**Single-head brick setter with infeed conveyor**

**Who needs it**
- Small brick and block works where two people still stack fresh bricks by hand behind the press.

**What it does**
- Takes one layer at a time from the infeed, sets it on a car, and turns every second layer by 90 degrees.

**Targets**
- Payload 150 kg.
- One layer every 15 s, two shifts, 300 days a year, for five years. Wear parts may be exchanged.
- Rows in a layer may differ in width by 5 mm.
- The layer must stay held if power or air fails.
- Floor space 4.0 m along the car's track by 4.5 m across it. Height 2.9 m.
- Mass up to 2,000 kg.

**What it must fit**
- Layer: three rows of fourteen bricks, each 53 x 240 x 115 mm on edge, so 742 x 720 mm.
- Press board: 780 x 760 x 20 mm, underside 1,118 mm above the floor, arriving crosswise to the car's track. Empty boards leave at the front.
- Car: 1,000 mm wide, deck 600 mm above the floor, five layers high. It stops 1,650 mm from the arriving layer's centre and leaves lengthwise, loaded.
- Supply: 380 V three-phase, 7 kW; plant air at 6 bar. The control cabinet is a separate product.

**Surroundings**
- Clay dust and damp. The machine stands inside the customer's safety fence.

**Business**
- 30 machines a year.
- Works cost up to 20,000 euros without the cabinet.

**Maker**
- A steel fabricator with welders and fitters.
- No budget for moulds, dies or patterns.
- Time on large machine tools is scarce, so machining of big welded assemblies must be kept to very few settings.

# The design

**What 15 seconds and 150 kg ask for**

A cycle holds two trips of 1,650 mm, a short dip to pick, a long dip to set and two jaw strokes. At 760 mm/s travel and 400 mm/s lift, that is 4.3 s of travel, about 4.1 s of lifting and 1.4 s of jaws. Ramps add about 2 s, so roughly 12 s, plus the creep between the end switches and the stopping points. The turn takes 90/87 = 1.0 s and happens during travel.

I estimate the trolley at 265 kg, the lift member at 95 kg and the head at 150 kg. With the layer, 660 kg travels and 395 kg hangs.

**A frame over the car, not an arm beside it**

A boom from one end would put 660 x 9.81 x 1.65 = 10.7 kN m into one pair of feet every cycle. Four posts take the same weight nearly straight down, so I choose a gantry. The end where the car leaves has its tie at 1,390 mm, with its underside at 1,330. Five layers reach 1,175.

Posts and beams are 150 x 120 mm hollow section. Two inner beams with 6 mm walls lie on the end beams and carry the rails. Half the moving weight, 3.24 kN, at the middle of a 3,330 mm span bends one by FL³/48EI = 1.7 mm, even before the ribs pass load to the outer beam. Sawn tube and laser-cut plate need no tooling, and they serve both the cost aim and the 2,000 kg limit.

**Travel: one rack and two rails**

Rollers on bare tube would need machined tracks 2.5 m long. Bought size 25 profile rails lie instead on epoxy poured on both beams at once, which levels itself.

A 1.5 kW gearmotor drives through 6:1 and a 16/24 chain. The module 3 pinion has 30 teeth. Rated force is 1,750 N, or 2.65 m/s² on 660 kg. A second rack would remove the skew but add cost. With one rack 525 mm off centre, the skew is 1,750 x 0.525 = 919 N m. Over a block base of 510 mm that is 0.9 kN sideways per block, which the blocks can carry.

The side force acts only in the ramps. At an estimated mean of 2.1 kN per block, with a factor of 1.5, life is (26.5/3.15)³ x 50 = 30,000 km. Five years need about 19,000 km.

The pinion overhangs its bearing by 175 mm. At the 3,000 N peak, the 40 mm shaft sees about 89 MPa there, against some 140 for C45 in rotating bending with a notch factor of 2.

**Lift: what the roof allows**

Two 50 mm rods slide in greased bronze bushes inside two columns, and a rack between them lifts. Vertical rails with ball blocks would need long machined seats.

The two bushes of a rod span only 138 mm. A span of half a metre would guide the lowered head well enough to travel with it, but the rods would then rise past 2.9 m. I keep the short guide and let the trolley travel only with the lift high.

The 3 kW gearmotor, 18:1, gives 6,600 N on a 24-tooth, module 4 pinion, against 3.9 kN hanging. Its 40 N m brake holds 40 x 18/0.048 = 15 kN.

Both guide seats are faced and bored from below in one setting after the trolley is welded. This is the one job on a large mill that I accept, because the rods must be parallel.

**Turning the layer**

A bought slewing ring with 96 teeth hangs under the lift plate. A 0.37 kW worm gearmotor drives it through 20 teeth and gives 170 N m. Layer and head have an inertia of about 27 kg m², and the motor's rotor, geared 96 times, adds roughly 10. Reaching 1.5 rad/s in 0.5 s takes about 110 N m.

**Holding loose bricks by their sides**

Forks cannot get under bricks on a flat board, and suction leaks across 42 dusty bricks. Two long jaws squeeze the layer instead.

A 125 mm cylinder at 0.6 MPa pushes 7.4 kN, 78 mm above each hinge. The pads, 110 mm below, press with about 5.1 kN. At a friction of 0.6, two pads hold 6.1 kN against 1.5 kN of weight.

The layer also wants to fold in the middle: 1,472 x 0.742/8 = 137 N m. So the pads grip low, 78 mm under the bricks' tops, which resists 5.1 x 78 = 400 N m. A 20 mm sponge face evens out unequal rows. The open pads leave 793 mm for the 742 mm layer.

A pilot check valve in each cylinder traps the air if supply or hose fails. Each piston ends its opening stroke on its own cap, so the anchor welds see no heavy reversed load.

**Conveyor inside the frame**

Two double-pitch chains, 450 mm apart, carry the board at 0.26 m/s. With 3,632 mm between shafts, three boards, spaced a little apart, can wait behind the one under the head.

The feed gearmotor is 595 mm long. On the outer end of the head shaft it would run into a post, and moving that post out would take about 200 of the 460 mm of spare floor length. On the inner end it would meet the rod of a photo eye. It sits in a cradle below and drives by chain.

**How the pieces are made**

At 30 a year, tubes are sawn and plates laser-cut, many with their holes cut in the same pass. Many tubes that the welds would seal get a 5 mm vent. Levers and anchors are reamed after welding, so distortion does not reach the pins. Pinions are hobbed from C45. Motors, rails, ring, bearings, chains, cylinders and valves are bought.

**Cables and hoses**

Power, signals and air cross to the trolley in one cable chain on the far rail beam. Spiral cables and a twin spiral hose follow the lift. At the head, two hoses and one cable form a single bow that straightens as it turns.

**Assembly and service**

Posts and ties go up first, then the finished conveyor, then the top frame with rails and rack. The trolley is built on the bench with its lift member and lowered onto the blocks. Travel drive, neck and head follow.

Peelable shims set the travel backlash, and an eccentric roller sets the lift mesh. The feed motor slides 24 mm, and jack screws tension the conveyor chains. The check valves bleed by hand to clear a jam. On its own that would drop 150 kg of bricks beside the fitter, at a head that only the motor's brake holds up. So the trolley first returns over the conveyor with its lift high, and the power is locked off.

A 30 x 10 mm bar, kept on the trolley's deck under one screw, then goes through two slots in the lift plate's skirt and lies across the plate under the columns. The lift can sink only 4 mm before it hangs on the bar. Half of 3.9 kN at each end, 11 mm beyond that plate, bends the bar with 21 N m, or 43 MPa, against 235 for S235.

The layer now hangs 120 mm above the empty board. Three 90 mm square timbers and a spare 20 mm board must come with the machine; they aren't in the model yet. Pushed in from the front, they leave the bricks 10 mm to fall. If the next layer has already come in, it stands 5 mm below and serves instead. Only then are the valves opened.

**Check against the brief**

- Payload 150 kg: grip about four times the weight by calculation; friction on green clay to be tested.
- 15 s per layer: about 12 s calculated, without creep near the end switches. Creep covers 240 mm (150 at home, 45 at the top of both rises) and must average 80 mm/s to fit the last 3 s. Its speed is still to be set, then the cycle to be tested.
- Five years: rails last 30,000 km by calculation on an estimated load, against 19,000 needed; bronze bushes, pads and chains are wear parts. Their life and that of gears and welds is to be tested, after pitting of the C45 lift pinion and weld fatigue are worked out before release.
- Rows 5 mm apart: to be tested.
- Layer held on failure: provided by brake and check valves; to be tested.
- Floor: met, 3.54 x 4.01 m over feet and conveyor, within 4.0 x 4.5.
- Height: met, about 2.55 m at the hose loop and raised rods, under 2.9.
- Mass: first estimate 1,500 kg, the sum of the assemblies nearer 1,710 kg; to be weighed.
- Layer, board and car: met. The lift sets layers down to 558 mm for a deck at 600, and travel is 1,800 mm for 1,650.
- Supply: motors total 5.6 kW, about 7 kW if all ran fully loaded together, which the cycle avoids; to be measured.
- Clay dust and damp: wipers, scrapers and IP65 boxes are specified, but racks and most chains run open, so their wear in dust is to be tested. Protection classes for motors, fan and valve must still be set.
- Cost: not costed; quotes and shop hours must be added up first. Tube and plate, one rack and bronze bushes serve it.

**Weak spots and open points**

- The lowered head can sway by about a millimetre, from 0.1 mm of bush play.
- The head may turn only up to 1,680 mm of travel, or open jaws meet the exit tie.
- Pinions and chain strands run open and rely on the fence. The buyer must confirm that it guards the board and car openings.
- If control fails, the head reaches its turn stops with about 43 J. The lugs are sized for a stalled drive, not for that blow. This stays open: lugs, welds and buffers must be resized for it.
- The lock bar and the timbers fit only with the lift high over the conveyor. A head that is stuck elsewhere must be slung, and its layer propped from below, before anyone works on it. Sling points and props are missing from the model and must be added.

design.py (build123d, millimetres) builds the pieces and their assembly, and ends with product, the parts list, where each made piece names the folder of its shop programs. Its other words: bodies: what moves as one, the first standing still; joins: how the copies of a body hold; joints: a tree, each at 0 in the pose drawn; after: joints that move first; holds_by: the pair that keeps a setting, or hand, or load; stops: copies that meet at the end of a range; loops: pins that close a linkage; couples: gears, screws, belts and cables; cables: drawn only; order: each copy with the way it comes from, and how far; show: about six seconds of the product at work; stands: false if it is held, hung or bolted down; mounted: what a wall, door or bench holds; carries: the load of its use; yearly: how many are made in a year; spec: the ratings, loads, sizes and flows of such a product; turn: leaves its place by turning; drives: what moves each axis; tools: tool points with their payload. Part 1 of 5:

FILE: design.py
"""Single-head gantry brick setter with its infeed conveyor."""

import math

from build123d import *


X, Y, Z = (1, 0, 0), (0, 1, 0), (0, 0, 1)
NX, NY, NZ = (-1, 0, 0), (0, -1, 0), (0, 0, -1)
SIDES = (-1, 1)
ON_BASE = (Align.CENTER, Align.CENTER, Align.MIN)


def grid(dx, dy, x=0, y=0):
    return [(x + i * dx / 2, y + j * dy / 2) for i in SIDES for j in SIDES]


def shifted(points, x, y):
    return [(u + x, v + y) for u, v in points]


def flipped(points):
    """Points of Plane.XY as Plane.YX, the underside, has them."""
    return [(y, x) for x, y in points]


def polar(r, angle, x=0, y=0):
    return x + r * math.cos(math.radians(angle)), y + r * math.sin(math.radians(angle))


def circle_of(d, count, first=0, x=0, y=0):
    return [polar(d / 2, first + 360 * k / count, x, y) for k in range(count)]


# Threads ISO 261, clearance holes ISO 273, keys DIN 6885 (width, height, depth in the shaft)
PITCH = {4: 0.7, 5: 0.8, 6: 1, 8: 1.25, 10: 1.5, 12: 1.75, 14: 2, 16: 2}
TAP_DRILL = {4: 3.3, 5: 4.2, 6: 5, 8: 6.8, 10: 8.5, 12: 10.2, 14: 12, 16: 14}
CLEAR = {4: 4.5, 5: 5.5, 6: 6.6, 8: 9, 10: 11, 12: 13.5, 14: 15.5, 16: 17.5}
HEXAGON = {5: (8, 3.5), 8: (13, 5.3), 10: (16, 6.4), 12: (18, 7.5), 14: (21, 8.8), 16: (24, 10), 20: (30, 12.5)}
WASHER = {10: (20, 10.5, 2), 14: (28, 15, 2.5), 16: (30, 17, 3)}  # ISO 7089
WIDE_WASHER = {10: (34, 11, 3), 12: (44, 13.5, 4)}  # ISO 7094
G_EIGHTH, G_QUARTER, UNION_THREAD = (9.73, 0.907), (13.16, 1.337), (16, 1.5)  # diameter and pitch, ISO 228 and ISO 261
NYLON_NUT = {5: (4.7, 6.2), 10: (8.4, 11.4)}  # ISO 7040
RIVET_NUT_D, RIVET_NUT_LIP = 7, 1
SOCKET_HEAD = {4: (7, 3), 5: (8.5, 4), 6: (10, 5), 8: (13, 6), 10: (16, 8), 12: (18, 10), 16: (24, 14)}
THREAD_DEPTH = {6: 16, 8: 18, 10: 20, 12: 28, 16: 28}
SINK, DRILL_POINT = 2.24, 0.3
KEY = {25: (8, 7, 4), 30: (8, 7, 4), 35: (10, 8, 5), 40: (12, 8, 5)}
KEY_LENGTH, KEY_PLAY = 40, 0.3
LEAD_IN = 1

# Posts and ties
SPAN, WIDTH = 3200, 1500
MAIN_W, MAIN_H = 150, 120
MAIN_WALL = 5
FOOT, FOOT_T = 340, 12
ANCHOR_D, ANCHORS = 22, grid(270, 270)  # for M20 anchors
GUSSET_T, GUSSET_TOE = 10, 12
FOOT_RIB = (95, 185, 30)
INNER_KNEE, OUTER_KNEE = (150, 240, 55), (80, 240, 55)
POST_TOP, CAP_T = 1720, 20
CAP_L = INNER_KNEE[0] + MAIN_H + OUTER_KNEE[0]
CAP_SHIFT = (OUTER_KNEE[0] - INNER_KNEE[0]) / 2
CAP_BOLTS = grid(270, 90, CAP_SHIFT)
VENT_D, TUBE_VENT_D = 20, 5
TIE, TIE_WALL = 120, 3
LOW_TIE_Z, EXIT_TIE_Z = 330, 1390
TIE_Y = (WIDTH + MAIN_W - TIE) / 2
TIE_PLATE_H, TIE_PAD_T, TIE_FLANGE_T = 200, 15, 12
TIE_BOLTS = grid(70, 162)
LONG_TIE_L = SPAN - MAIN_H - 2 * (TIE_PAD_T + TIE_FLANGE_T)
END_TIE_L = WIDTH - MAIN_W - 2 * (TIE_PAD_T + TIE_FLANGE_T)

# Top frame
TOP_L = SPAN + MAIN_H + 2 * OUTER_KNEE[0]
SHEET_T = 4
BEAM_L = TOP_L - 2 * SHEET_T
BEAM_Z = POST_TOP + 2 * CAP_T
BEAM_TOP, FRAME_TOP = BEAM_Z + MAIN_H, BEAM_Z + 2 * MAIN_H
END_BEAM_X = (TOP_L - MAIN_W) / 2
RAIL_BEAM_Y = 465
RAIL_BEAM_WALL = 6
RIB_PITCH, RIB_COUNT, RIB_H, RIB_SLOPE, RIB_FLANGE = 475, 5, 112, 25, 40
RIB_L = RIB_H / math.sin(math.radians(RIB_SLOPE))
RIB_FOLD = (2 * SHEET_T / math.tan(math.radians(RIB_SLOPE)) - RIB_L, -2 * SHEET_T * math.tan(math.radians(RIB_SLOPE)))
RIB_CORNER = polar(RIB_H, -90 - RIB_SLOPE)

# Travel guides: size 25 profile rails and flange blocks, ISO 12090-1. At 2.1 kN a block with the rack's side load, times 1.5, they last 30,000 km
TRAVEL, OVERRUN = 1800, 20
RAIL_Y, RAIL_W, RAIL_HEIGHT, RAIL_COUNTERBORE = 435, 23, 22, (11, 9)
RAIL_BED_W, RAIL_BED_T = 40, 3  # epoxy, poured on both beams at once so that it levels itself
RAIL_Z = FRAME_TOP + RAIL_BED_T
BLOCK_L, BLOCK_W, BLOCK_TOP = 84, 70, 36
BLOCK_XS, BLOCK_SCREWS, BLOCK_THREAD = (-975, -465), grid(45, 57), 14
PACKER_W, PACKER_T = 80, 40  # dressed at assembly to level the deck
RAIL_X, RAIL_L = (sum(BLOCK_XS) + TRAVEL) / 2, 2560  # rails and rack run on for the buffers' whole stroke of 60, the rack 120 past its last post
RAIL_SCREWS = [(60 * k, 0) for k in range(-21, 22)]
BUFFER = (80, 80, 12, 20)  # diameter, height, stud and its length; a pair takes the 250 J of full speed in 50 mm
BUFFER_Y, BUFFER_Z = 340, 2030
STRIKER, STRIKER_XS = (70, 85, 20), (-1020, -410)
RAIL_STOP_T, RAIL_STOP_LAP, RAIL_STOP_DROP = 20, 50, 105

# Travel rack and pinion
PRESSURE_ANGLE, BACKLASH, HOB_CORNER = 20, 0.3, 0.2
TRAVEL_MODULE, TRAVEL_TEETH, TRAVEL_RACK = 3, 30, 30
TRAVEL_RACK_TEETH = 209
TRAVEL_PITCH = math.pi * TRAVEL_MODULE
TRAVEL_RACK_L = TRAVEL_RACK_TEETH * TRAVEL_PITCH
CROSS_SHAFT_X = -560
TRAVEL_RACK_X = CROSS_SHAFT_X - 9 * TRAVEL_PITCH + TRAVEL_RACK_L / 2
RACK_POST = (40, 60, 3, 133)
RACK_POST_XS = [-545 + 430 * k for k in range(5)]
RACK_FRONT = -RAIL_BEAM_Y - MAIN_W / 2
RACK_Y = RACK_FRONT + TRAVEL_RACK / 2
RACK_SEAT = (35, 30, 5, 1960)  # without the angle's root radius of 5
RACK_SHIM = (60, 20, 5)  # peeled to set the backlash at each screw; it keeps the rack off the angle's root
RACK_SEAT_Z = FRAME_TOP + RACK_POST[3]
RACK_Z = RACK_SEAT_Z + RACK_SEAT[2] + RACK_SHIM[2]
RACK_SCREWS = [(210 * k - 945, 0) for k in range(10)]
RACK_SEAT_HOLES = shifted(RACK_SCREWS, 0, RACK_SEAT[0] - TRAVEL_RACK / 2)

# Switches, cable chain and supply
SWITCH_D, SWITCH_PITCH, SWITCH_L, SWITCH_TAIL, SWITCH_GAP, THIN_NUT = 12, 1, 60, 68, 2, 6
SWITCH_PLATE, SWITCH_SLOT, SWITCH_HEIGHT = (135, 112), (105, 12.5), 96
SWITCH_XS, SWITCH_PLATE_Y = (-820, 1280), -512
EYE_ROD_D = 20
EYE_ROD_SPARE = 4
EYE_RODS = [(-30, -1, 1088), (1370, 1, 982)]
EYE_TAB, EYE_TAB_SCREWS = (30, 80, 4), [(0, -28), (0, 28)]
EYE_SOCKET = (36, 80, 10)
EYE_TAB_Z = LOW_TIE_Z + TIE / 2 + RIVET_NUT_LIP
EYE_BLOCK, EYE_BLOCK_BORE = (40, 30, 20), 20.25
EYE_PLATE, EYE_POST = (70, 100, 5), (40, 185, 10)
EYE, EYE_SCREWS = (40, 85, 20), [(0, -30), (0, 30)]
EYE_POST_RISE = (EYE_POST[1] - EYE[1]) / 2
EYE_POST_SCREWS = shifted(EYE_SCREWS, 0, EYE_POST_RISE)
TRAY, TRAY_T, TRAY_X, TRAY_Y = (1500, 100, 90), 3, -970, 552
GUIDE_BAR, GUIDE_BAR_XS = (30, 12, 156), (-1700, -1505)
CHAIN_ARM, CHAIN_ARM_T, CHAIN_ARM_X = (80, 235, 110), 6, -900
CHAIN_END, CHAIN_END_SCREWS, CHAIN_FIXED_X = (60, 88, 36), [(-15, 0), (15, 0)], -260
INLET, INLET_X, INLET_SCREWS = (120, 57, 70), 1130, grid(132, 45)  # housing size 24B
INLET_GLAND, INLET_GLAND_Z, INLET_TERMINALS = (46, 20), 30, 10
INLET_GLANDS = {-28: [(-10, 4, 9), (0, -7, 12), (10, 4, 10)], 28: [(7, 0, 10), (-8, 0, 4)]}  # each cable's place in its gland, and its diameter
FRAME_BOX_X, FRAME_BOX_Y = 1380, 775
FRAME_BOX_CABLES = [6, 10, 10, 4, 4, 6, 6]
AIR_UNIT_Y, AIR_UNIT_SCREWS = 390, [(0, -105), (0, 105)]
NEAR_TIE_SCREWS, FAR_TIE_SCREWS = (shifted(EYE_TAB_SCREWS, x, 0) for x, _, _ in EYE_RODS)
NEAR_BEAM_SCREWS, FAR_BEAM_SCREWS = (flipped(shifted(EYE_TAB_SCREWS, x, j * (TIE_Y - WIDTH / 2))) for x, j, _ in EYE_RODS)
END_BEAM_SCREWS = shifted(AIR_UNIT_SCREWS, 0, AIR_UNIT_Y)
TRAY_SCREWS = shifted(CHAIN_END_SCREWS, CHAIN_FIXED_X - TRAY_X, 0)
LUG_SHEET, LUG_TAIL = 1, 18
BEAM_EARTH, BED_EARTH, DECK_EARTH, PLATE_EARTH = (INLET_X - 150, 0), (80, 190), (-190, 130), (-350, 68)
SPLITTER, SPLITTER_AT, SPLITTER_SCREWS = (28, 116, 18), (-350, -14), [(0, -51), (0, 51)]
SPLITTER_PORTS, PLUG_H = [(0, 22 * k - 33) for k in range(4)], 35
PLATE_SMALL_SCREWS = [PLATE_EARTH, *shifted(SPLITTER_SCREWS, *SPLITTER_AT)]
FAR_BEAM_SCREWS += flipped([BEAM_EARTH, *shifted(INLET_SCREWS, INLET_X, 0)])

# Trolley
HEAD_X = -775
DECK_ENDS, DECK_W, DECK_T = (-1030, -225), 980, 12
DECK_X, DECK_L = sum(DECK_ENDS) / 2, DECK_ENDS[1] - DECK_ENDS[0]
DECK_Z = RAIL_Z + BLOCK_TOP + PACKER_T
DECK_TOP = DECK_Z + DECK_T
DECK_HATCH, DECK_PLAY = (265, 450), 1
DECK_SCREWS = [screw for x in BLOCK_XS for s in SIDES for screw in shifted(BLOCK_SCREWS, x - HEAD_X, s * RAIL_Y)]
RIM_T, RIM_H = 10, 50
CHAIN_ARM_SCREWS = flipped(shifted(CHAIN_END_SCREWS, 0, TRAY_Y - DECK_W / 2))
FLAG, FLAG_LEAD = (230, 35, 6), 150  # a switch is made from 170 before its buffer to the end of the stroke
FLAT_TUBE, SQUARE_TUBE = (100, 50, 3), (60, 60, 3)
COLUMN, COLUMN_WALL, COLUMN_Y, COLUMN_TOP = 80, 4, 260, 2325
GUIDES = [(0, s * COLUMN_Y) for s in SIDES]
TOWER_FOOT, TOWER_SHOULDER, TOWER_NECK, TOWER_WINDOW = 190, (155, 190), 105, (55, 125)
BRIDGE = (2 * COLUMN_Y + COLUMN, 60, 8)
VALVE, VALVE_SCREWS, VALVE_PORTS = (120, 70, 40), [(-48, 0), (48, 0)], [(-24, 18), (0, 18), (24, 18)]
COIL_AT, UNION_L = (-165, 275), 28
UNIONS = shifted([(0, -15), (0, 15)], *COIL_AT)
BOX, BOX_WALL, BOX_Y, BOX_Z = (300, 200, 80), 3, -150, 2178
BOX_PLATE_T, BOX_SCREWS, LID_SCREWS = 6, grid(240, 100, 0, 25), grid(280, 180)
BOX_PLUG_D, BOX_PLUGS = 24, (25, 65)
BOX_GLANDS = [(26 * k - 65, z) for z in (24, 54) for k in range(6)]
GLAND_CABLES = [4, 4, 6, 6, 4, 10, 6, 4, 8, 5, 5, 10]
FRAME_BOX_SCREWS = [(FRAME_BOX_X + x, FRAME_BOX_Y - WIDTH / 2 - y) for x, y in BOX_SCREWS]
BOX_SOCKETS = [(35 * s, BOX[2] / 2) for s in SIDES]  # M23
TERMINALS, TERMINAL_SCREWS = (44, 156, 58), [(0, -84), (0, 84)]

# Shafts in UCP208 pillow blocks
SHAFT_D, SHAFT_PLAY = 40, 0.02
PILLOW_HEIGHT, PILLOW_L, PILLOW_W, PILLOW_FOOT = 49.2, 184, 54, 18
PILLOW_BOLTS = [(-68.5, 0), (68.5, 0)]
INSERT_D, INSERT_SCREW = 56, 24
PEDESTAL_L, PAD_T = 190, 15
PILLOW_RISE = SQUARE_TUBE[1] + PAD_T + PILLOW_HEIGHT
CROSS_SHAFT_Z, CROSS_SHAFT_ENDS, CROSS_BEARING_Y = DECK_TOP + PILLOW_RISE, (-550, 390), 350

# Travel drive: 1.5 kW, 6:1, and a 12B chain on 16 and 24 teeth
TRAVEL_MOTOR_X, TRAVEL_MOTOR_Y, TRAVEL_MOTOR_HEIGHT, TRAVEL_MOTOR_L = -330, 220, 100, 475
MOTOR_PAD, MOTOR_FOOT_T, MOTOR_SLOT = (250, 60, 12), 14, (14, 12)
TRAVEL_MOTOR_Z = DECK_TOP + FLAT_TUBE[0] + MOTOR_PAD[2] + TRAVEL_MOTOR_HEIGHT
TRAVEL_FEET, MOTOR_PAD_SCREWS = (-80, -440), [(-100, 0), (100, 0)]
TRAVEL_CHAIN_Y, TRAVEL_SPROCKETS, TRAVEL_LINKS = 245, (24, 16), 46
TRAVEL_CHAIN_RUN = (TRAVEL_MOTOR_X - CROSS_SHAFT_X, 0, TRAVEL_MOTOR_Z - CROSS_SHAFT_Z)
TRAVEL_CHAIN_LEAN = math.degrees(math.atan2(TRAVEL_CHAIN_RUN[0], TRAVEL_CHAIN_RUN[2]))
BRAKE_H, ENCODER_D, ENCODER_H, COWL_H = 50, 58, 45, 120
HOOD, HOOD_WALL, HOOD_LUG = (190, 178, 165), 3, 15
HOOD_SCREWS, HOOD_GLAND = [(y, HOOD_LUG / 2) for y in (-45, 45)], (-20, 88)
FAN, FAN_T, FAN_SCREWS = 120, 25, grid(105, 105)

# Roller chains ISO 606 12B and ISO 1275 C2080: pitch, roller, inner width, plate height, plate thickness
DRIVE_CHAIN, FEED_CHAIN = (19.05, 12, 11.7, 16, 2), (50.8, 15.8, 16, 24, 3)
SPROCKET_HUB, SPROCKET_SCREW = 35, 23
PINION_HUB = 25

# Lift: two rods in greased bronze bushes, and a rack that a roller backs
LIFT_LOW, LIFT_HIGH, LIFT_OVERRUN = -630, 70, 10  # when high, the jaws pass 15 above a layer on the conveyor
LIFT_RANGE = (LIFT_LOW - LIFT_OVERRUN, LIFT_HIGH + LIFT_OVERRUN)
LIFT_WARNING = 55  # from each switch to its buffer; a stop from full speed takes 36
LIFT_BUFFER, LIFT_BUFFERS, ROD_BUFFER_BORE, ROD_BUFFER_H = (50, 30, 10, 18), [(0, -160), (0, 160)], 49, 25  # each pair takes 120 J
LIFT_PLATE_Z, LIFT_PLATE_T, LIFT_PLATE_D = 1525, 20, 430
LIFT_PLATE_TOP = LIFT_PLATE_Z + LIFT_PLATE_T
LIFT_ARM, ROD_EAR, SWITCH_EAR, ROD_SEAT = (370, 170), 90, 50, 4
REAR_LOBE = [(135, 140), (135, 250), (45, 310), (-135, 340), (-190, 340), (-190, 60)]  # it carries the turn's stops and the hoses
CAGE_Z, CAGE_T, CAGE_W = LIFT_PLATE_TOP + LIFT_RANGE[1] + LIFT_BUFFER[1], 20, 130
CAGE_TOP = CAGE_Z + CAGE_T
CAGE_SHELF, CAGE_SHELF_YS = 190, (-120, 200)
SKIRT_H, SKIRT_CORNER, SKIRT_X, SKIRT_YS = 120, 20, 78, (-338, 70)  # it rises round the cage
WING_X, WING_Y = 220, -130
LOCK_BAR, LOCK_BAR_SCREW, LOCK_BAR_AT = (200, 30, 10), (-85, 0), (295, -190)  # kept on the deck; with the lift high it goes through the skirt, over the cage floor
LOCK_Y, LOCK_PLAY = -180, 2
LOCK_SLOT_Z = CAGE_TOP - LIFT_HIGH - LIFT_PLATE_TOP
LOCK_SLOT_ZS = (LOCK_SLOT_Z, LOCK_SLOT_Z + LOCK_BAR[2] + 2 * LOCK_PLAY)
LOCK_SLOT_YS = [LOCK_Y + s * (LOCK_BAR[1] / 2 + LOCK_PLAY) for s in SIDES]
ROD_D, ROD_BORE, ROD_PLAY, ROD_LEAD_IN = 50, 26, 0.22, (0.5, 3)  # pressing the bush in and the chrome leave 0.1 of the play
HOUSING_FLANGE_D, HOUSING_FLANGE_T, HOUSING_SPIGOT, HOUSING_D, HOUSING_L, GREASE_ROOM_D = 125, 17, 70, 68, 150, 54
HOUSING_SEAT_D, HOUSING_SEAT = 136, 2  # both flanges lie on seats that are milled after welding
HOUSING_Z, HOUSING_SCREWS = CAGE_Z + HOUSING_SEAT - HOUSING_FLANGE_T, circle_of(102, 4)
CAGE_HOUSING_SCREWS = [screw for guide in GUIDES for screw in shifted(HOUSING_SCREWS, *guide)]
BUSH_D, BUSH_L, WIPER_H = 58, 45, 5
BUSH_PRESS, SPIGOT_PLAY, WIPER_SINK = 0.09, 0.1, 1
BUSH_SEAT = WIPER_SINK + WIPER_H + BUSH_L
NIPPLE_HOLE, COLUMN_NIPPLE = 18, (HOUSING_Z + HOUSING_L / 2 - (COLUMN_TOP + CAGE_TOP) / 2, 0)
ROD_Z, ROD_TOP = LIFT_PLATE_TOP - ROD_SEAT, HOUSING_Z + HOUSING_L + ROD_BUFFER_H - LIFT_RANGE[0]  # their tops stand out of the columns
ROD_L, ROD_SCREWS = ROD_TOP - ROD_Z, circle_of(36, 6)
PLATE_ROD_SCREWS = [screw for guide in GUIDES for screw in shifted(ROD_SCREWS, *guide)]
STOP_WASHER_D, STOP_WASHER_T = 66, 8
TOP_SWITCH_Z = LIFT_PLATE_TOP + SKIRT_H + LIFT_RANGE[1] - LIFT_WARNING  # it sees the skirt's wing from there up
SWITCH_TAB, SWITCH_TAB_AT = (30, 2 * (TOP_SWITCH_Z - CAGE_TOP), 10), (110, -112)
LIFT_MODULE, LIFT_TEETH, LIFT_RACK, LIFT_RACK_L = 4, 24, 40, 895
LIFT_PITCH = math.pi * LIFT_MODULE
LIFT_GEAR_HEIGHT, LIFT_GEAR_Y, LIFT_GEAR_SCREWS = 71, 50, grid(130, 105, 20, 72.5)
LIFT_MOTOR_AT, LIFT_MOTOR_TOP = (7, 72), 430
LIFT_PINION_X, LIFT_PINION_Z = LIFT_RACK / 2 + LIFT_MODULE * (LIFT_TEETH / 2 - 1), CAGE_TOP + LIFT_GEAR_HEIGHT
CAGE_GEAR_SCREWS = shifted(LIFT_GEAR_SCREWS, LIFT_PINION_X, LIFT_GEAR_Y)
LIFT_FIRST_GAP, LIFT_GAPS = LIFT_PINION_Z - ROD_Z - 10 * LIFT_PITCH, 65
RACK_POCKET, RACK_WINDOW = (LIFT_RACK + 0.6, 60, 9), 48  # the rack is set against its roller before its screw is tightened
ROLLER_D, ROLLER_W, ROLLER_GAP, ROLLER_COLLAR, ROLLER_THREAD, ROLLER_STUD_L = 47, 24, 0.8, (24, 18), (20, 1.5), 40  # KRE 47
LOW_SWITCH_Z = ROD_Z + LIFT_RACK_L + LIFT_RANGE[0] + LIFT_WARNING  # it loses the rack from there down
ROLLER_POST, ROLLER_POST_X = (70, 25, 195), -30
ROLLER_POST_Y = -LIFT_RACK / 2 - SWITCH_GAP - ROLLER_POST[1] / 2
POST_ROLLER, LOW_SWITCH = (LIFT_GEAR_HEIGHT, -(LIFT_RACK + ROLLER_D) / 2 - ROLLER_POST_X), (LOW_SWITCH_Z - CAGE_TOP, 21)
POST_BOLTS = [(-23, 0), (23, 0)]
CAGE_POST_BOLTS = shifted(POST_BOLTS, ROLLER_POST_X, ROLLER_POST_Y)

# Turn: slewing ring of 96 teeth and a pinion of 20
TURN, TURN_OVERRUN = 90, 5
TURN_MODULE, RING_TEETH, TURN_TEETH, TURN_FACE = 4, 96, 20, 30
TURN_CENTRES = TURN_MODULE * (RING_TEETH + TURN_TEETH) / 2
RING_H, RING_STEP, RING_BORE, RING_RACE = 40, 5, 190, 280
INNER_BOLTS, OUTER_BOLTS = circle_of(230, 12), circle_of(335, 12, 15)
RING_PILOT, RING_SEAT, RING_NIPPLE = 364, 2, (0, 80)  # both rings are centred in seats that are milled after welding
INNER_SEAT, OUTER_SEAT = (RING_RACE + 4, RING_BORE - SPIGOT_PLAY), (RING_PILOT + SPIGOT_PLAY, RING_RACE - 4)
GREASE_PIPE_TOP = RING_H - RING_SEAT + LIFT_PLATE_T  # the race is greased from above the lift plate
RING_Z = LIFT_PLATE_Z + RING_SEAT - RING_H - RING_STEP
TURN_PINION_Z, PINION_RECESS = RING_Z + RING_STEP, (37, 10)
TURN_SPIGOT, TURN_FLANGE_T, TURN_SCREWS = 95, 10, circle_of(115, 4, 45)  # flange FF115
PLATE_TURN_SCREWS = shifted(TURN_SCREWS, -TURN_CENTRES, 0)
TURN_MOTOR_AT, TURN_MOTOR_END = (-50, 90), 220
RING_GUARD_R, RING_GUARD_T, RING_GUARD_H, RING_GUARD_ARC = 201, 4, 36, 330
NECK_FLANGE_D, NECK_FLANGE_T = 380, 15
DRAINS = circle_of(220, 4, 45)
NOSE_R, NOSE_W, NOSE_ANGLE = 290, 50, -40
TURN_SWITCHES = [polar(245, NOSE_ANGLE), polar(245, NOSE_ANGLE + 180 + TURN)]
TURN_BUFFER, TURN_BUFFER_R, TURN_LUG = (30, 20, 8, 14), 250, (40, 58, 15)
TURN_LUG_STUD = (0, RING_Z - LIFT_PLATE_Z + TURN_LUG[1] / 2)
TURN_STOP_ANGLES = {-1: NOSE_ANGLE + 180 - TURN_OVERRUN, 1: NOSE_ANGLE + TURN + TURN_OVERRUN}
TURN_STOPS = {s: polar(NOSE_W / 2 + TURN_BUFFER[1], angle + 90 * s, *polar(TURN_BUFFER_R, angle)) for s, angle in TURN_STOP_ANGLES.items()}
NECK_TOP = RING_Z + RING_SEAT - NECK_FLANGE_T
NECK_D, NECK_COLLAR_D, NECK_COLLAR_H = 120, 155, 45
NECK_BORE, NECK_SPIGOT, NECK_SPIGOT_H, NECK_BOLTS = 60, 70, 6, circle_of(97, 8, 22.5)
CUT_PLAY = 0.6

# Head and jaws
HEAD_PLATE, HEAD_Z = (670, 540, 20), 1330
HEAD_TOP = HEAD_Z + HEAD_PLATE[2]
HEAD_WINDOW, HEAD_WINDOW_X = (164, 200), 192
STIFFENER, STIFFENER_Y = (30, 20, 600), 180
JAW, JAW_X, JAW_TOP = (110, 15, 860), 408, 1310
JAW_SHUT, JAW_GRIP, JAW_OPEN = -7.5, 1, 22
HINGE_X, HINGE_Z, LEVER_ARM = 385, 1335, 78
LEVER_YS, LEVER_T, LEVER_W, LEVER_EYE, LEVER_FILLET = (-220, 0, 220), 20, 56, 40, 20
LEVER_TAIL, LEVER_TOE = (10, 50), (17, 35)  # they straddle the jaw
LUG_T, LUG_PLAY, LUG_EYE, LUG_REACH, LUG_H = 8, 2, 46, 95, 24
PIN_D, PIN_PLAY, PIN_HEAD_D, PIN_HEAD_H, PIN_L = 20, 0.05, 28, 5, 48
PIN_GRIP = LEVER_T + 2 * (LUG_T + LUG_PLAY)
LUG_BORE = 20.2  # the lugs are pinned to the finished jaw and welded with it as their jig
THRUST_WASHER = (36, 20.2, 1.5)  # at the middle lever, which alone locates the jaw along its hinge
CLIP_D, CLIP_SHAFT, CLIP_T, CLIP_GROOVE, CLIP_AT = 12, 18, 1.3, 1.35, PIN_GRIP + 0.8  # DIN 6799
LEVER_BUSH_D = 24
CYLINDER_PINS, CYLINDER_TILT, EAR_L, EAR_EYE, BACK_PLATE_T = 295, 8, 30, 32, 12
CYLINDER_STROKE, CYLINDER_CAP, CYLINDER_L, PISTON_ROD_D, CYLINDER_SCREWS = 40, 134, 121, 32, grid(110, 110)  # compact, bore 125
CYLINDER_REAR = EAR_L + BACK_PLATE_T
CYLINDER_PORTS = (CYLINDER_REAR + 13, CYLINDER_REAR + CYLINDER_L - 13)
CYLINDER_SWITCH, SWITCH_GROOVE_X = (6, 50, 5), 32
CHECK_VALVE_H, PILOT_PORT = 38, (20, 20)  # the pilot's port: how far out, and how high
LEVER_PIN_Z = HINGE_Z + LEVER_ARM
ANCHOR_X, ANCHOR_Z = polar(-CYLINDER_PINS, CYLINDER_TILT, HINGE_X, LEVER_PIN_Z)
OPEN_PIN = polar(LEVER_ARM, 90 + JAW_OPEN, HINGE_X, HINGE_Z)
PISTON_HOME = math.dist(OPEN_PIN, (ANCHOR_X, ANCHOR_Z)) - CYLINDER_PINS  # the piston ends the opening on its own rear cap, so that its pull stays in the cylinder
ANCHOR_FOOT, ANCHOR_LAND = (-25, 22), (246, 40)  # each anchor stands on a tongue of the head plate, with a 6 mm fillet weld all round
STOP_LUG, STOP_SCREW_L = (50, 80, 15), 70
STOP_LUG_X = HINGE_X - LUG_REACH - STOP_LUG[2]
STOP_SCREW = (0, OPEN_PIN[1] - HEAD_TOP - STOP_LUG[1] / 2)
STOP_GAP = 1  # set and locked with the piston home: the screws only back an open jaw that is knocked outward
STOP_TIP_X = OPEN_PIN[0] - LEVER_EYE / 2 - STOP_GAP
PAD, BACKING_T = (840, 50, 20), 10
PAD_Z = JAW_TOP - JAW[0] + PAD[1] / 2
PAD_SCREWS = [(240 * k - 360, 0) for k in range(4)]
JAW_SCREWS = shifted(PAD_SCREWS, 0, (PAD[1] - JAW[0]) / 2)
MANIFOLD, MANIFOLD_AT, MANIFOLD_SCREWS = (70, 50, 30), (0, 190), [(-27, 0), (27, 0)]
MANIFOLD_PORT, FITTING_H, PRESSURE_SWITCH = 10, 14, (22, 45)
HEAD_SPLITTER_AT = (0, 120)
HEAD_SMALL_SCREWS = shifted(MANIFOLD_SCREWS, *MANIFOLD_AT) + shifted(flipped(SPLITTER_SCREWS), *HEAD_SPLITTER_AT)

# Conveyor
STRAND_X, SIDE_X = 225, 280
FEED_Y, FEED_Z, FEED_TEETH = -750, 1000, 13
FEED_LINKS = 156
FEED_CENTRES = (FEED_LINKS - FEED_TEETH) / 2 * FEED_CHAIN[0]
TAIL_Y = FEED_Y + FEED_CENTRES
BED_X = SIDE_X + SQUARE_TUBE[0] / 2 - FLAT_TUBE[0] / 2
BED_TOP, RETURN_TOP = 1088, FEED_Z - PILLOW_RISE
BED_UNDER, RETURN_UNDER = BED_TOP - FLAT_TUBE[1], RETURN_TOP - FLAT_TUBE[1]
BED_ENDS, RETURN_ENDS = (-625, 2755), (FEED_Y - PEDESTAL_L / 2, 3085)
WEAR_STRIP = (12, 10)
LEG_YS, LEG_FOOT = (370, 1490, 2610), (130, 130, 10)
LEG_ANCHOR_D, LEG_ANCHORS = 13.5, [(-46, -46), (46, 46)]
RUNG_ZS, RUNG_L = (190, 760), 2 * SIDE_X - SQUARE_TUBE[0]
BED_TIE, BED_TIE_YS = (40, 40, 3, 2 * BED_X - FLAT_TUBE[0]), (-60, 920, 2610)
TABLE, TABLE_Y, TABLE_Z = (360, 1040, 35), -95, 1082
NOSE_BAR, NOSE_BAR_Y = (40, 10, 560), -600
CRADLE_Z, CRADLE_FRONT, CRADLE_BEAM_YS = 360, -307, (-260, 120)
CRADLE_TOP, CRADLE_BEAM_TOP = CRADLE_Z + SQUARE_TUBE[1], CRADLE_Z + FLAT_TUBE[0]
CRADLE_L = LEG_YS[0] - SQUARE_TUBE[0] / 2 - CRADLE_FRONT
STRUT_Y, STRUT_LEAN = -297, 36
STRUT_L = (RETURN_UNDER - CRADLE_TOP) / math.cos(math.radians(STRUT_LEAN))
EYE_POST_X = 185
FEED_MOTOR_Y, FEED_MOTOR_HEIGHT, FEED_MOTOR_X = -70, 120, -400
MOTOR_BED, MOTOR_BED_X, FEED_MOTOR_BOLTS = (200, 450, 10), -145, grid(120, 250)
FEED_SLIDE, FEED_SLIDE_SHIFT = 24, 8  # the motor slides 4 in and 20 out to tension its chain
FEED_MOTOR_Z = CRADLE_BEAM_TOP + MOTOR_BED[2] + FEED_MOTOR_HEIGHT
FEED_DRIVE_X, FEED_SPROCKETS, FEED_DRIVE_LINKS = -428, (30, 15), 106
FEED_DRIVE_RUN = (0, FEED_MOTOR_Y - FEED_Y, FEED_MOTOR_Z - FEED_Z)
FEED_DRIVE_L = math.hypot(*FEED_DRIVE_RUN)
FEED_DRIVE_SLOPE = math.degrees(math.atan2(-FEED_DRIVE_RUN[2], FEED_DRIVE_RUN[1]))
HEAD_SHAFT_ENDS, TAIL_SHAFT_ENDS = (-468, 320), (-320, 320)
SLEEVE_D, SLEEVE_BORE, SLEEVE_L = 60.3, 40.3, 2 * (STRAND_X - SPROCKET_HUB)
TAKE_UP, TAKE_UP_L, TAKE_UP_STUB = 60, 340, 30
JACK_LUG, JACK_LUG_Y, JACK_SCREW_L = (50, 30, 15), -128, 100
GUARD_R, GUARD_T, GUARD_DEPTH, GUARD_BACK_T = 108, 2, 70, 3
GUARD_SCREWS = [(FEED_DRIVE_L / 2 + 190 * s, 0) for s in SIDES]
GUARD_BOSS_AT = ((FEED_Z - RETURN_TOP + FLAT_TUBE[1] / 2) / math.sin(math.radians(FEED_DRIVE_SLOPE)), 0)
GUARD_BOSS_L = -FEED_MOTOR_X - SIDE_X - SQUARE_TUBE[0] / 2
NOSE_SCREW_CIRCLE, GUARD_SHAFT_HOLE, GUARD_MOTOR_SLOT, STUD_D = 80, 50, 36, 20
GUARD_NOSE_SCREWS = circle_of(NOSE_SCREW_CIRCLE, 2, 90 - FEED_DRIVE_SLOPE, FEED_DRIVE_L)

# The work: three rows of fourteen bricks on edge, 742 across the jaws, come on the press's own board, which lies on both strands
BRICK, BOARD = (53, 240, 115), (780, 760, 20)
LAYER_TOP = BED_TOP + WEAR_STRIP[1] + (FEED_CHAIN[1] + FEED_CHAIN[3]) / 2 + BOARD[2] + BRICK[2]
GRIP_DEPTH = 78  # from the bricks' tops to the pads' middle; the jaws then stand 12 above the board, the stiffeners 7 above the bricks
PICK = round(LAYER_TOP - GRIP_DEPTH - PAD_Z)


# Features that many pieces share


def holes(plane, points, d, depth=None):
    with Locations(plane), Locations(*points):
        Hole(d / 2, depth)


def blind_holes(plane, points, d, depth):
    holes(plane, points, d, depth)
    with Locations(plane.offset(-depth)), Locations(*points):
        Cone(0, d / 2, DRILL_POINT * d, align=(Align.CENTER, Align.CENTER, Align.MAX), mode=Mode.SUBTRACT)


def blind_threads(plane, points, d):
    holes(plane, points, d, THREAD_DEPTH[d])
    blind_holes(plane, points, TAP_DRILL[d], THREAD_DEPTH[d] + 3 * PITCH[d])


def countersinks(plane, points, d):
    with Locations(plane), Locations(*points):
        CounterSinkHole(CLEAR[d] / 2, SINK * d / 2, counter_sink_angle=90)


def boss(plane, d, length, points=((0, 0),), mode=Mode.ADD):
    with Locations(plane), Locations(*points):
        Cylinder(d / 2, length, align=ON_BASE, mode=mode)


def ring_seat(plane, d, bore):
    with BuildSketch(plane) as sketch:
        Circle(d / 2)
        Circle(bore / 2, mode=Mode.SUBTRACT)
    extrude(sketch.sketch, -RING_SEAT, mode=Mode.SUBTRACT)


def block(xs, ys, zs, mode=Mode.ADD):
    with Locations((xs[0], ys[0], zs[0])):
        Box(xs[1] - xs[0], ys[1] - ys[0], zs[1] - zs[0], align=Align.MIN, mode=mode)


def outline(points, plane=Plane.XY):
    clockwise = sum(a[0] * b[1] - a[1] * b[0] for a, b in zip(points, points[1:] + points[:1])) < 0
    with BuildSketch(plane) as sketch:
        Polygon(*(points[::-1] if clockwise else points), align=None)
    return sketch.sketch


def tube(w, h, wall, length):
    """Rectangular hollow section along x."""
    with BuildPart() as piece:
        with BuildSketch(Plane.YZ):
            RectangleRounded(w, h, 2 * wall)
            RectangleRounded(w - 2 * wall, h - 2 * wall, wall, mode=Mode.SUBTRACT)
        extrude(amount=length / 2, both=True)
    return piece.part


def vented(w, h, wall, length):
    """A tube that the welds close at both ends."""
    with BuildPart() as piece:
        add(tube(w, h, wall, length))
        holes(Plane.YX.offset(h / 2), [(0, 0)], TUBE_VENT_D, wall)
    return piece.part


def bar(w, h, length):
    """Flat bar along x."""
    with BuildPart() as piece:
        with BuildSketch(Plane.YZ):
            Rectangle(w, h)
        extrude(amount=length / 2, both=True)
    return piece.part


def plate(length, width, t, points=(), d=0):
    """Rectangular plate on z = 0 with one pattern of holes."""
    with BuildPart() as piece:
        with BuildSketch():
            Rectangle(length, width)
        extrude(amount=t)
        if points:
            holes(Plane.XY, points, d)
    return piece.part


def slotted_plate(length, width, t, points, slot, angle=0):
    with BuildPart() as piece:
        with BuildSketch():
            Rectangle(length, width)
            with Locations(*points):
                SlotCenterToCenter(*slot, rotation=angle, mode=Mode.SUBTRACT)
        extrude(amount=t)
    return piece.part


def ring(d, bore, length):
    with BuildPart() as piece:
        with BuildSketch():
            Circle(d / 2)
            Circle(bore / 2, mode=Mode.SUBTRACT)
        extrude(amount=length)
    return piece.part


def turned(profile):
    with BuildPart() as piece:
        revolve(outline(profile, Plane.XZ), Axis.Z)
    return piece.part


def fold(x, t, leg):
    """Section at x of a flange that rises from the edge y = 0 of a sheet, inside radius t."""
    with BuildSketch(Plane.YZ.offset(x)) as sketch:
        with BuildLine():
            Polyline((0, 2 * t), (0, leg), (-t, leg), (-t, 2 * t))
            CenterArc((-2 * t, 2 * t), t, -90, 90)
            Line((-2 * t, t), (-2 * t, 0))
            CenterArc((-2 * t, 2 * t), 2 * t, -90, 90)
        make_face()
    return sketch.sketch


def gusset(reach, height, heel):
    with BuildPart() as piece:
        extrude(outline([(0, 0), (reach, 0), (reach, heel), (GUSSET_TOE, height), (0, height)]), GUSSET_T / 2, both=True)
    return piece.part


def gear_outline(module, teeth):
    """Involute teeth, one of them on +x."""
    pitch_r, slope = module * teeth / 2, math.tan(math.radians(PRESSURE_ANGLE))
    base_r, root_r, tip_r = pitch_r * math.cos(math.radians(PRESSURE_ANGLE)), pitch_r - 1.25 * module, pitch_r + module

    def involute(r):
        angle = math.acos(min(base_r / r, 1))
        return math.tan(angle) - angle

    def half(r):
        return math.degrees((math.pi * module / 2 - BACKLASH) / (2 * pitch_r) + involute(pitch_r) - involute(r))

    def fillet_point(roll):
        """What the hob's round corner leaves: radius, and angle from the tooth's middle."""
        centre = math.pi * module / 4 + sunk * slope + corner * math.hypot(1, slope) - BACKLASH / 2
        reach = 1 + corner / math.hypot(roll, sunk)
        x, y = pitch_r - sunk * reach, roll * reach
        return math.hypot(x, y), math.degrees((centre + roll) / pitch_r - math.atan2(y, x))

    corner, sunk = HOB_CORNER * module, (1.25 - HOB_CORNER) * module
    roll, step = sunk / slope, 360 / teeth
    low_r = fillet_point(roll)[0]
    flank = [(r, half(r)) for r in (low_r + (tip_r - low_r) * share for share in (0, 0.1, 0.3, 0.6, 1))]
    root = [*(fillet_point(roll * share) for share in (0, 0.3, 0.6)), flank[0]]
    edges = []
    for middle in (k * step for k in range(teeth)):
        edges += [Edge.make_spline([Vector(polar(r, middle + side * a)) for r, a in curve]) for side in SIDES for curve in (root, flank)]
        edges.append(Edge.make_three_point_arc(*(polar(tip_r, middle + side * half(tip_r)) for side in (-1, 0, 1))))
        edges.append(Edge.make_three_point_arc(*(polar(root_r, middle + a) for a in (root[0][1], step / 2, step - root[0][1]))))
    return Face(Wire(edges))


def rack_gaps(module, side, first, count):
    """The comb that leaves the teeth of a square rack, which lies along x with its teeth up."""
    slope, pitch = math.tan(math.radians(PRESSURE_ANGLE)), math.pi * module
    top, root = side / 2 + 0.25 * module, side / 2 - 2.25 * module
    wide, narrow = (pitch / 4 - s * 1.25 * module * slope for s in SIDES)
    teeth = [(first + k * pitch + x, z) for k in range(count) for x, z in ((-wide, top), (-narrow, root), (narrow, root), (wide, top))]
    return Face(Wire.make_polygon([(x, 0, z) for x, z in [*teeth, (teeth[-1][0], side), (teeth[0][0], side)]]))


def key_top(d):
    return d / 2 + KEY[d][1] - KEY[d][2]


def keyway_and_set_screw(d, zs, hub_d, screw_z):
    block((0, key_top(d) + KEY_PLAY), (-KEY[d][0] / 2, KEY[d][0] / 2), zs, Mode.SUBTRACT)
    holes(Plane.YZ.offset(hub_d / 2), [(0, screw_z)], 8, hub_d / 2)


def pinion_blank(module, teeth, face, bore, hub_d):
    tip, inner, hub, end = module * (teeth / 2 + 1), (bore + SHAFT_PLAY) / 2, hub_d / 2, face + PINION_HUB
    return [(inner + LEAD_IN, 0), (tip, 0), (tip, face), (hub, face), (hub, end - LEAD_IN), (hub - LEAD_IN, end),
            (inner + LEAD_IN, end), (inner, end - LEAD_IN), (inner, LEAD_IN)]


def pinion(module, teeth, face, bore, hub_d):
    with BuildPart() as piece:
        extrude(gear_outline(module, teeth), face, dir=Z)
        boss(Plane.XY.offset(face), hub_d, PINION_HUB)
        Hole((bore + SHAFT_PLAY) / 2)
        mouths = piece.edges().filter_by(lambda edge: edge.is_closed).group_by(Axis.Z)
        chamfer(mouths[0] + mouths[-1], LEAD_IN)
        keyway_and_set_screw(bore, (0, face + PINION_HUB), hub_d, face + PINION_HUB / 2)
    return piece.part


def keyed_shaft(ends, keys):
    """Bright bar along x, keyways up."""
    with BuildPart() as piece:
        boss(Plane.YZ.offset(ends[0]), SHAFT_D, ends[1] - ends[0])
        with BuildSketch(Plane.XY.offset(SHAFT_D / 2)):
            with Locations(*[(x, 0) for x in keys]):
                SlotOverall(KEY_LENGTH, KEY[SHAFT_D][0])
        extrude(amount=-KEY[SHAFT_D][2], mode=Mode.SUBTRACT)
    return piece.part


def bush_profile(d, bore, length, edge=0.5):
    outer, inner = d / 2, bore / 2
    return [(inner + edge, 0), (outer - edge, 0), (outer, edge), (outer, length - edge), (outer - edge, length),
            (inner + edge, length), (inner, length - edge), (inner, edge)]


def stud(length):
    with BuildPart() as piece:
        boss(Plane.XY, STUD_D, length)
        blind_threads(Plane.XY.offset(length), [(0, 0)], 8)
    return piece.part


# Posts and ties


def make_post():
    return tube(MAIN_W, MAIN_H, MAIN_WALL, POST_TOP - FOOT_T)


def make_foot_plate():
    with BuildPart() as piece:
        with BuildSketch():
            RectangleRounded(FOOT, FOOT, FOOT_T)
        extrude(amount=FOOT_T)
        holes(Plane.XY, ANCHORS, ANCHOR_D)
        Hole(VENT_D / 2)
    return piece.part


def make_foot_rib():
    return gusset(*FOOT_RIB)


def make_inner_knee():
    return gusset(*INNER_KNEE)


def make_outer_knee():
    return gusset(*OUTER_KNEE)


def post_head(hole_d):
    with BuildPart() as piece:
        with BuildSketch(), Locations((CAP_SHIFT, 0)):
            Rectangle(CAP_L, MAIN_W)
        extrude(amount=CAP_T)
        holes(Plane.XY, CAP_BOLTS, hole_d)
    return piece.part


def make_cap_plate():
    return post_head(CLEAR[16])


def make_head_pad():
    return post_head(16)


def make_tie_pad():
    return plate(TIE, TIE_PLATE_H, TIE_PAD_T, TIE_BOLTS, 12)


def make_tie_flange():
    return plate(TIE, TIE_PLATE_H, TIE_FLANGE_T, [*TIE_BOLTS, (0, 0)], CLEAR[12])


def long_tie(screws):
    with BuildPart() as piece:
        add(tube(TIE, TIE, TIE_WALL, LONG_TIE_L))
        holes(Plane.XY.offset(TIE / 2), screws, RIVET_NUT_D, TIE_WALL)
    return piece.part


def make_near_tie():
    return long_tie(NEAR_TIE_SCREWS)


def make_far_tie():
    return long_tie(FAR_TIE_SCREWS)


def make_end_tie():
    return tube(TIE, TIE, TIE_WALL, END_TIE_L)


# Top frame


def make_near_beam():
    with BuildPart() as piece:
        add(tube(MAIN_W, MAIN_H, MAIN_WALL, BEAM_L))
        holes(Plane.YX.offset(MAIN_H / 2), NEAR_BEAM_SCREWS, 5, MAIN_WALL)
    return piece.part


def make_far_beam():
    with BuildPart() as piece:
        add(tube(MAIN_W, MAIN_H, MAIN_WALL, BEAM_L))
        holes(Plane.YX.offset(MAIN_H / 2), FAR_BEAM_SCREWS, 5, MAIN_WALL)
        holes(Plane.XY.offset(MAIN_H / 2), FRAME_BOX_SCREWS, 5, MAIN_WALL)
    return piece.part


def make_end_beam():
    with BuildPart() as piece:
        add(tube(MAIN_W, MAIN_H, MAIN_WALL, WIDTH - MAIN_W))
        holes(Plane.YX.offset(MAIN_H / 2), END_BEAM_SCREWS, 5, MAIN_WALL)
    return piece.part


def rail_beam_screws(side):
    return shifted(RAIL_SCREWS, RAIL_X, side * (RAIL_Y - RAIL_BEAM_Y))


def rail_beam(side):
    with BuildPart() as piece:
        add(tube(MAIN_W, MAIN_H, RAIL_BEAM_WALL, BEAM_L))
        holes(Plane.XY.offset(MAIN_H / 2), rail_beam_screws(side), 6, RAIL_BEAM_WALL)
    return piece.part


def make_near_rail_beam():
    return rail_beam(-1)


def make_far_rail_beam():
    return rail_beam(1)


def make_beam_cap():
    with BuildPart() as piece:
        with BuildSketch():
            RectangleRounded(MAIN_W, MAIN_H, 2 * MAIN_WALL)
        extrude(amount=SHEET_T)
    return piece.part


def make_rail_rib():
    start, end = RIB_FOLD
    with BuildPart() as piece:
        extrude(outline([(start, -2 * SHEET_T), RIB_CORNER, (end, -2 * SHEET_T)]), SHEET_T)
        extrude(fold(start, SHEET_T, RIB_FLANGE), end - start, dir=X)
    return piece.part


def make_rail_stop():
    """Its origin lies on the buffer; it hooks over the rail beam's inner corner."""
    r, side, top = BUFFER[0] / 2, RAIL_BEAM_Y - MAIN_W / 2 - BUFFER_Y, FRAME_TOP - BUFFER_Z
    lap, foot = side + RAIL_STOP_LAP, top - RAIL_STOP_DROP
    corners = [(-r, r), (r, r), (lap, top + RAIL_STOP_T), (lap, top), (side, top), (side, foot), (side - RAIL_STOP_T, foot), (-r, -r)]
    with BuildPart() as piece:
        extrude(outline(corners), RAIL_STOP_T / 2, both=True)
        Hole(BUFFER[2] / 2)
    return piece.part


def make_rack_post():
    return vented(*RACK_POST)


def angle_section(w, h, wall):
    return outline([(0, 0), (w, 0), (w, wall), (wall, wall), (wall, h), (0, h)], Plane.YZ)


def make_rack_seat():
    w, h, wall, length = RACK_SEAT
    with BuildPart() as piece:
        extrude(angle_section(w, h, wall), length / 2, both=True)
        holes(Plane.XY, RACK_SEAT_HOLES, CLEAR[6])
    return piece.part


def make_travel_rack():
    with BuildPart() as piece:
        add(bar(TRAVEL_RACK, TRAVEL_RACK, TRAVEL_RACK_L))
        blind_threads(Plane.YX.offset(TRAVEL_RACK / 2), flipped(RACK_SCREWS), 6)
        gaps = rack_gaps(TRAVEL_MODULE, TRAVEL_RACK, -TRAVEL_RACK_L / 2, TRAVEL_RACK_TEETH + 1)
        extrude(gaps, TRAVEL_RACK, both=True, mode=Mode.SUBTRACT)
    return piece.part


def make_switch_plate():
    with BuildPart() as piece:
        with BuildSketch():
            Rectangle(*SWITCH_PLATE, align=(Align.CENTER, Align.MIN))
            with Locations((0, SWITCH_HEIGHT)):
                SlotOverall(*SWITCH_SLOT, mode=Mode.SUBTRACT)
        extrude(amount=SHEET_T)
    return piece.part


def make_chain_tray():
    length, w, h = TRAY
    with BuildPart() as piece:
        with BuildSketch(Plane.YZ):
            with Locations((0, h)):
                RectangleRounded(w, 2 * h, 2 * TRAY_T)
                RectangleRounded(w - 2 * TRAY_T, 2 * (h - TRAY_T), TRAY_T, mode=Mode.SUBTRACT)
                Rectangle(w, h, align=(Align.CENTER, Align.MIN), mode=Mode.SUBTRACT)
        extrude(amount=length / 2, both=True)
        holes(Plane.XY, TRAY_SCREWS, CLEAR[5])
    return piece.part


def make_guide_bar():
    return bar(*GUIDE_BAR)


def make_eye_rod():
    with BuildPart() as piece:
        boss(Plane.XY, EYE_ROD_D, BEAM_Z - EYE_TAB_Z - EYE_TAB[2] - EYE_ROD_SPARE)
    return piece.part


def make_eye_tab():
    return plate(*EYE_TAB, EYE_TAB_SCREWS, CLEAR[5])


def make_eye_socket():
    """The rod's end slides in it, which takes up the frame's tolerance."""
    with BuildPart() as piece:
        add(plate(*EYE_SOCKET, EYE_TAB_SCREWS, CLEAR[5]))
        Hole(EYE_BLOCK_BORE / 2)
    return piece.part


def make_eye_block():
    with BuildPart() as piece:
        add(plate(*EYE_BLOCK, [(0, 0)], EYE_BLOCK_BORE))
        holes(Plane.YZ.offset(EYE_BLOCK[0] / 2), [(0, EYE_BLOCK[2] / 2)], 8, EYE_BLOCK[0] / 2)
    return piece.part


def make_eye_plate():
    return plate(*EYE_PLATE, EYE_SCREWS, 4)

# Trolley


def make_deck():
    """Its origin lies on the lift axis."""
    with BuildPart() as piece:
        with BuildSketch():
            with Locations((DECK_X - HEAD_X, 0)):
                Rectangle(DECK_L, DECK_W)
            with Locations((DECK_PLAY / 2, 0)):
                Rectangle(COLUMN + DECK_PLAY, 2 * COLUMN_Y + COLUMN + DECK_PLAY, mode=Mode.SUBTRACT)
            with Locations(((DECK_HATCH[0] - COLUMN) / 2, 0)):
                RectangleRounded(*DECK_HATCH, DECK_T, mode=Mode.SUBTRACT)
        extrude(amount=DECK_T)
        holes(Plane.XY, DECK_SCREWS, CLEAR[8])
        holes(Plane.XY, UNIONS, UNION_THREAD[0])
        holes(Plane.XY, [DECK_EARTH], 5)
        holes(Plane.XY, [(LOCK_BAR_AT[0], LOCK_BAR_AT[1] + LOCK_BAR_SCREW[0])], 8)
    return piece.part


def make_block_packer():
    with BuildPart() as piece:
        add(bar(PACKER_W, PACKER_T, BLOCK_L))
        holes(Plane.XY, BLOCK_SCREWS, CLEAR[8])
    return piece.part


def make_striker():
    return plate(*STRIKER)


def make_side_rim():
    return bar(RIM_T, RIM_H, DECK_L)


def make_end_rim():
    return bar(RIM_T, RIM_H, DECK_W - 2 * RIM_T)


def make_cross_tube():
    return vented(*FLAT_TUBE, DECK_W - 2 * RIM_T)


def make_switch_flag():
    return plate(*FLAG)


def make_lock_bar():
    return plate(*LOCK_BAR, [LOCK_BAR_SCREW], CLEAR[8])


def make_column():
    with BuildPart() as piece:
        add(tube(COLUMN, COLUMN, COLUMN_WALL, COLUMN_TOP - CAGE_TOP))
        holes(Plane.XY.offset(COLUMN / 2), [COLUMN_NIPPLE], NIPPLE_HOLE, COLUMN_WALL)
    return piece.part


def make_tower_plate():
    top, edge, (w, h, _) = COLUMN_TOP - DECK_TOP, COLUMN / 2, FLAT_TUBE
    shoulder_x, shoulder_z = TOWER_SHOULDER
    corners = [(edge, 0), (edge, top), (-TOWER_NECK, top), (-TOWER_NECK, shoulder_z), (-shoulder_x, shoulder_z),
               (-TOWER_FOOT, h), (-edge - w, h), (-edge, h), (-edge, 0)]
    with BuildPart() as piece:
        with BuildSketch():
            add(outline(corners))
            with Locations((-edge - TOWER_WINDOW[0] / 2 + 5, h + TOWER_WINDOW[1] / 2 + 15)):
                RectangleRounded(*TOWER_WINDOW, GUSSET_T / 2, mode=Mode.SUBTRACT)
        extrude(amount=GUSSET_T / 2, both=True)
    return piece.part


def make_valve_bridge():
    return plate(*BRIDGE, VALVE_SCREWS, 5)


def make_box_plate():
    return plate(*BOX[:2], BOX_PLATE_T, BOX_SCREWS, 5)


def make_chain_arm():
    w, h, reach = CHAIN_ARM
    with BuildPart() as piece:
        block((-w / 2, w / 2), (-h, -2 * CHAIN_ARM_T), (0, CHAIN_ARM_T))
        extrude(fold(-w / 2, CHAIN_ARM_T, reach), w, dir=X)
        holes(Plane.ZX, CHAIN_ARM_SCREWS, 5, CHAIN_ARM_T)
    return piece.part


def make_cage_floor():
    near, far = CAGE_SHELF_YS
    with BuildPart() as piece:
        with BuildSketch():
            SlotCenterToCenter(2 * COLUMN_Y, CAGE_W, rotation=90)
            with Locations((CAGE_SHELF / 2, (near + far) / 2)):
                RectangleRounded(CAGE_SHELF, far - near, 5)
            RectangleRounded(RACK_WINDOW, RACK_WINDOW, 6, mode=Mode.SUBTRACT)
        extrude(amount=CAGE_T)
        holes(Plane.YX, flipped(GUIDES), HOUSING_SEAT_D, HOUSING_SEAT)
        holes(Plane.XY, GUIDES, HOUSING_SPIGOT)
        holes(Plane.XY, CAGE_HOUSING_SCREWS, 8)
        holes(Plane.XY, LIFT_BUFFERS, LIFT_BUFFER[2])
        holes(Plane.XY, CAGE_POST_BOLTS, CLEAR[10])
        countersinks(Plane.YX, flipped(CAGE_GEAR_SCREWS), 10)
    return piece.part


def make_switch_tab():
    return plate(*SWITCH_TAB, [(0, 0)], SWITCH_D)


def make_roller_post():
    """Along x from its foot."""
    with BuildPart() as piece:
        with BuildSketch(Plane.YZ):
            Rectangle(*ROLLER_POST[:2])
        extrude(amount=ROLLER_POST[2])
        holes(Plane.XY, [POST_ROLLER], ROLLER_COLLAR[0])
        holes(Plane.XY, [LOW_SWITCH], SWITCH_D)
        blind_threads(Plane.ZY, flipped(POST_BOLTS), 10)
    return piece.part


def housing_profile():
    """A bush and a wiper go in at each end, and the room between them holds grease."""
    flange, spigot, body = HOUSING_FLANGE_D / 2, (HOUSING_SPIGOT - SPIGOT_PLAY) / 2, HOUSING_D / 2
    seat, mouth, room = BUSH_D / 2, BUSH_D / 2 + LEAD_IN, GREASE_ROOM_D / 2
    spigot_end, upper = CAGE_TOP - HOUSING_Z, HOUSING_L - BUSH_SEAT
    return [(mouth, 0), (flange - LEAD_IN, 0), (flange, LEAD_IN), (flange, HOUSING_FLANGE_T), (spigot, HOUSING_FLANGE_T),
            (spigot, spigot_end), (body, spigot_end + 2), (body, HOUSING_L - LEAD_IN), (body - LEAD_IN, HOUSING_L),
            (mouth, HOUSING_L), (seat, HOUSING_L - LEAD_IN), (seat, upper), (room, upper), (room, BUSH_SEAT), (seat, BUSH_SEAT), (seat, LEAD_IN)]
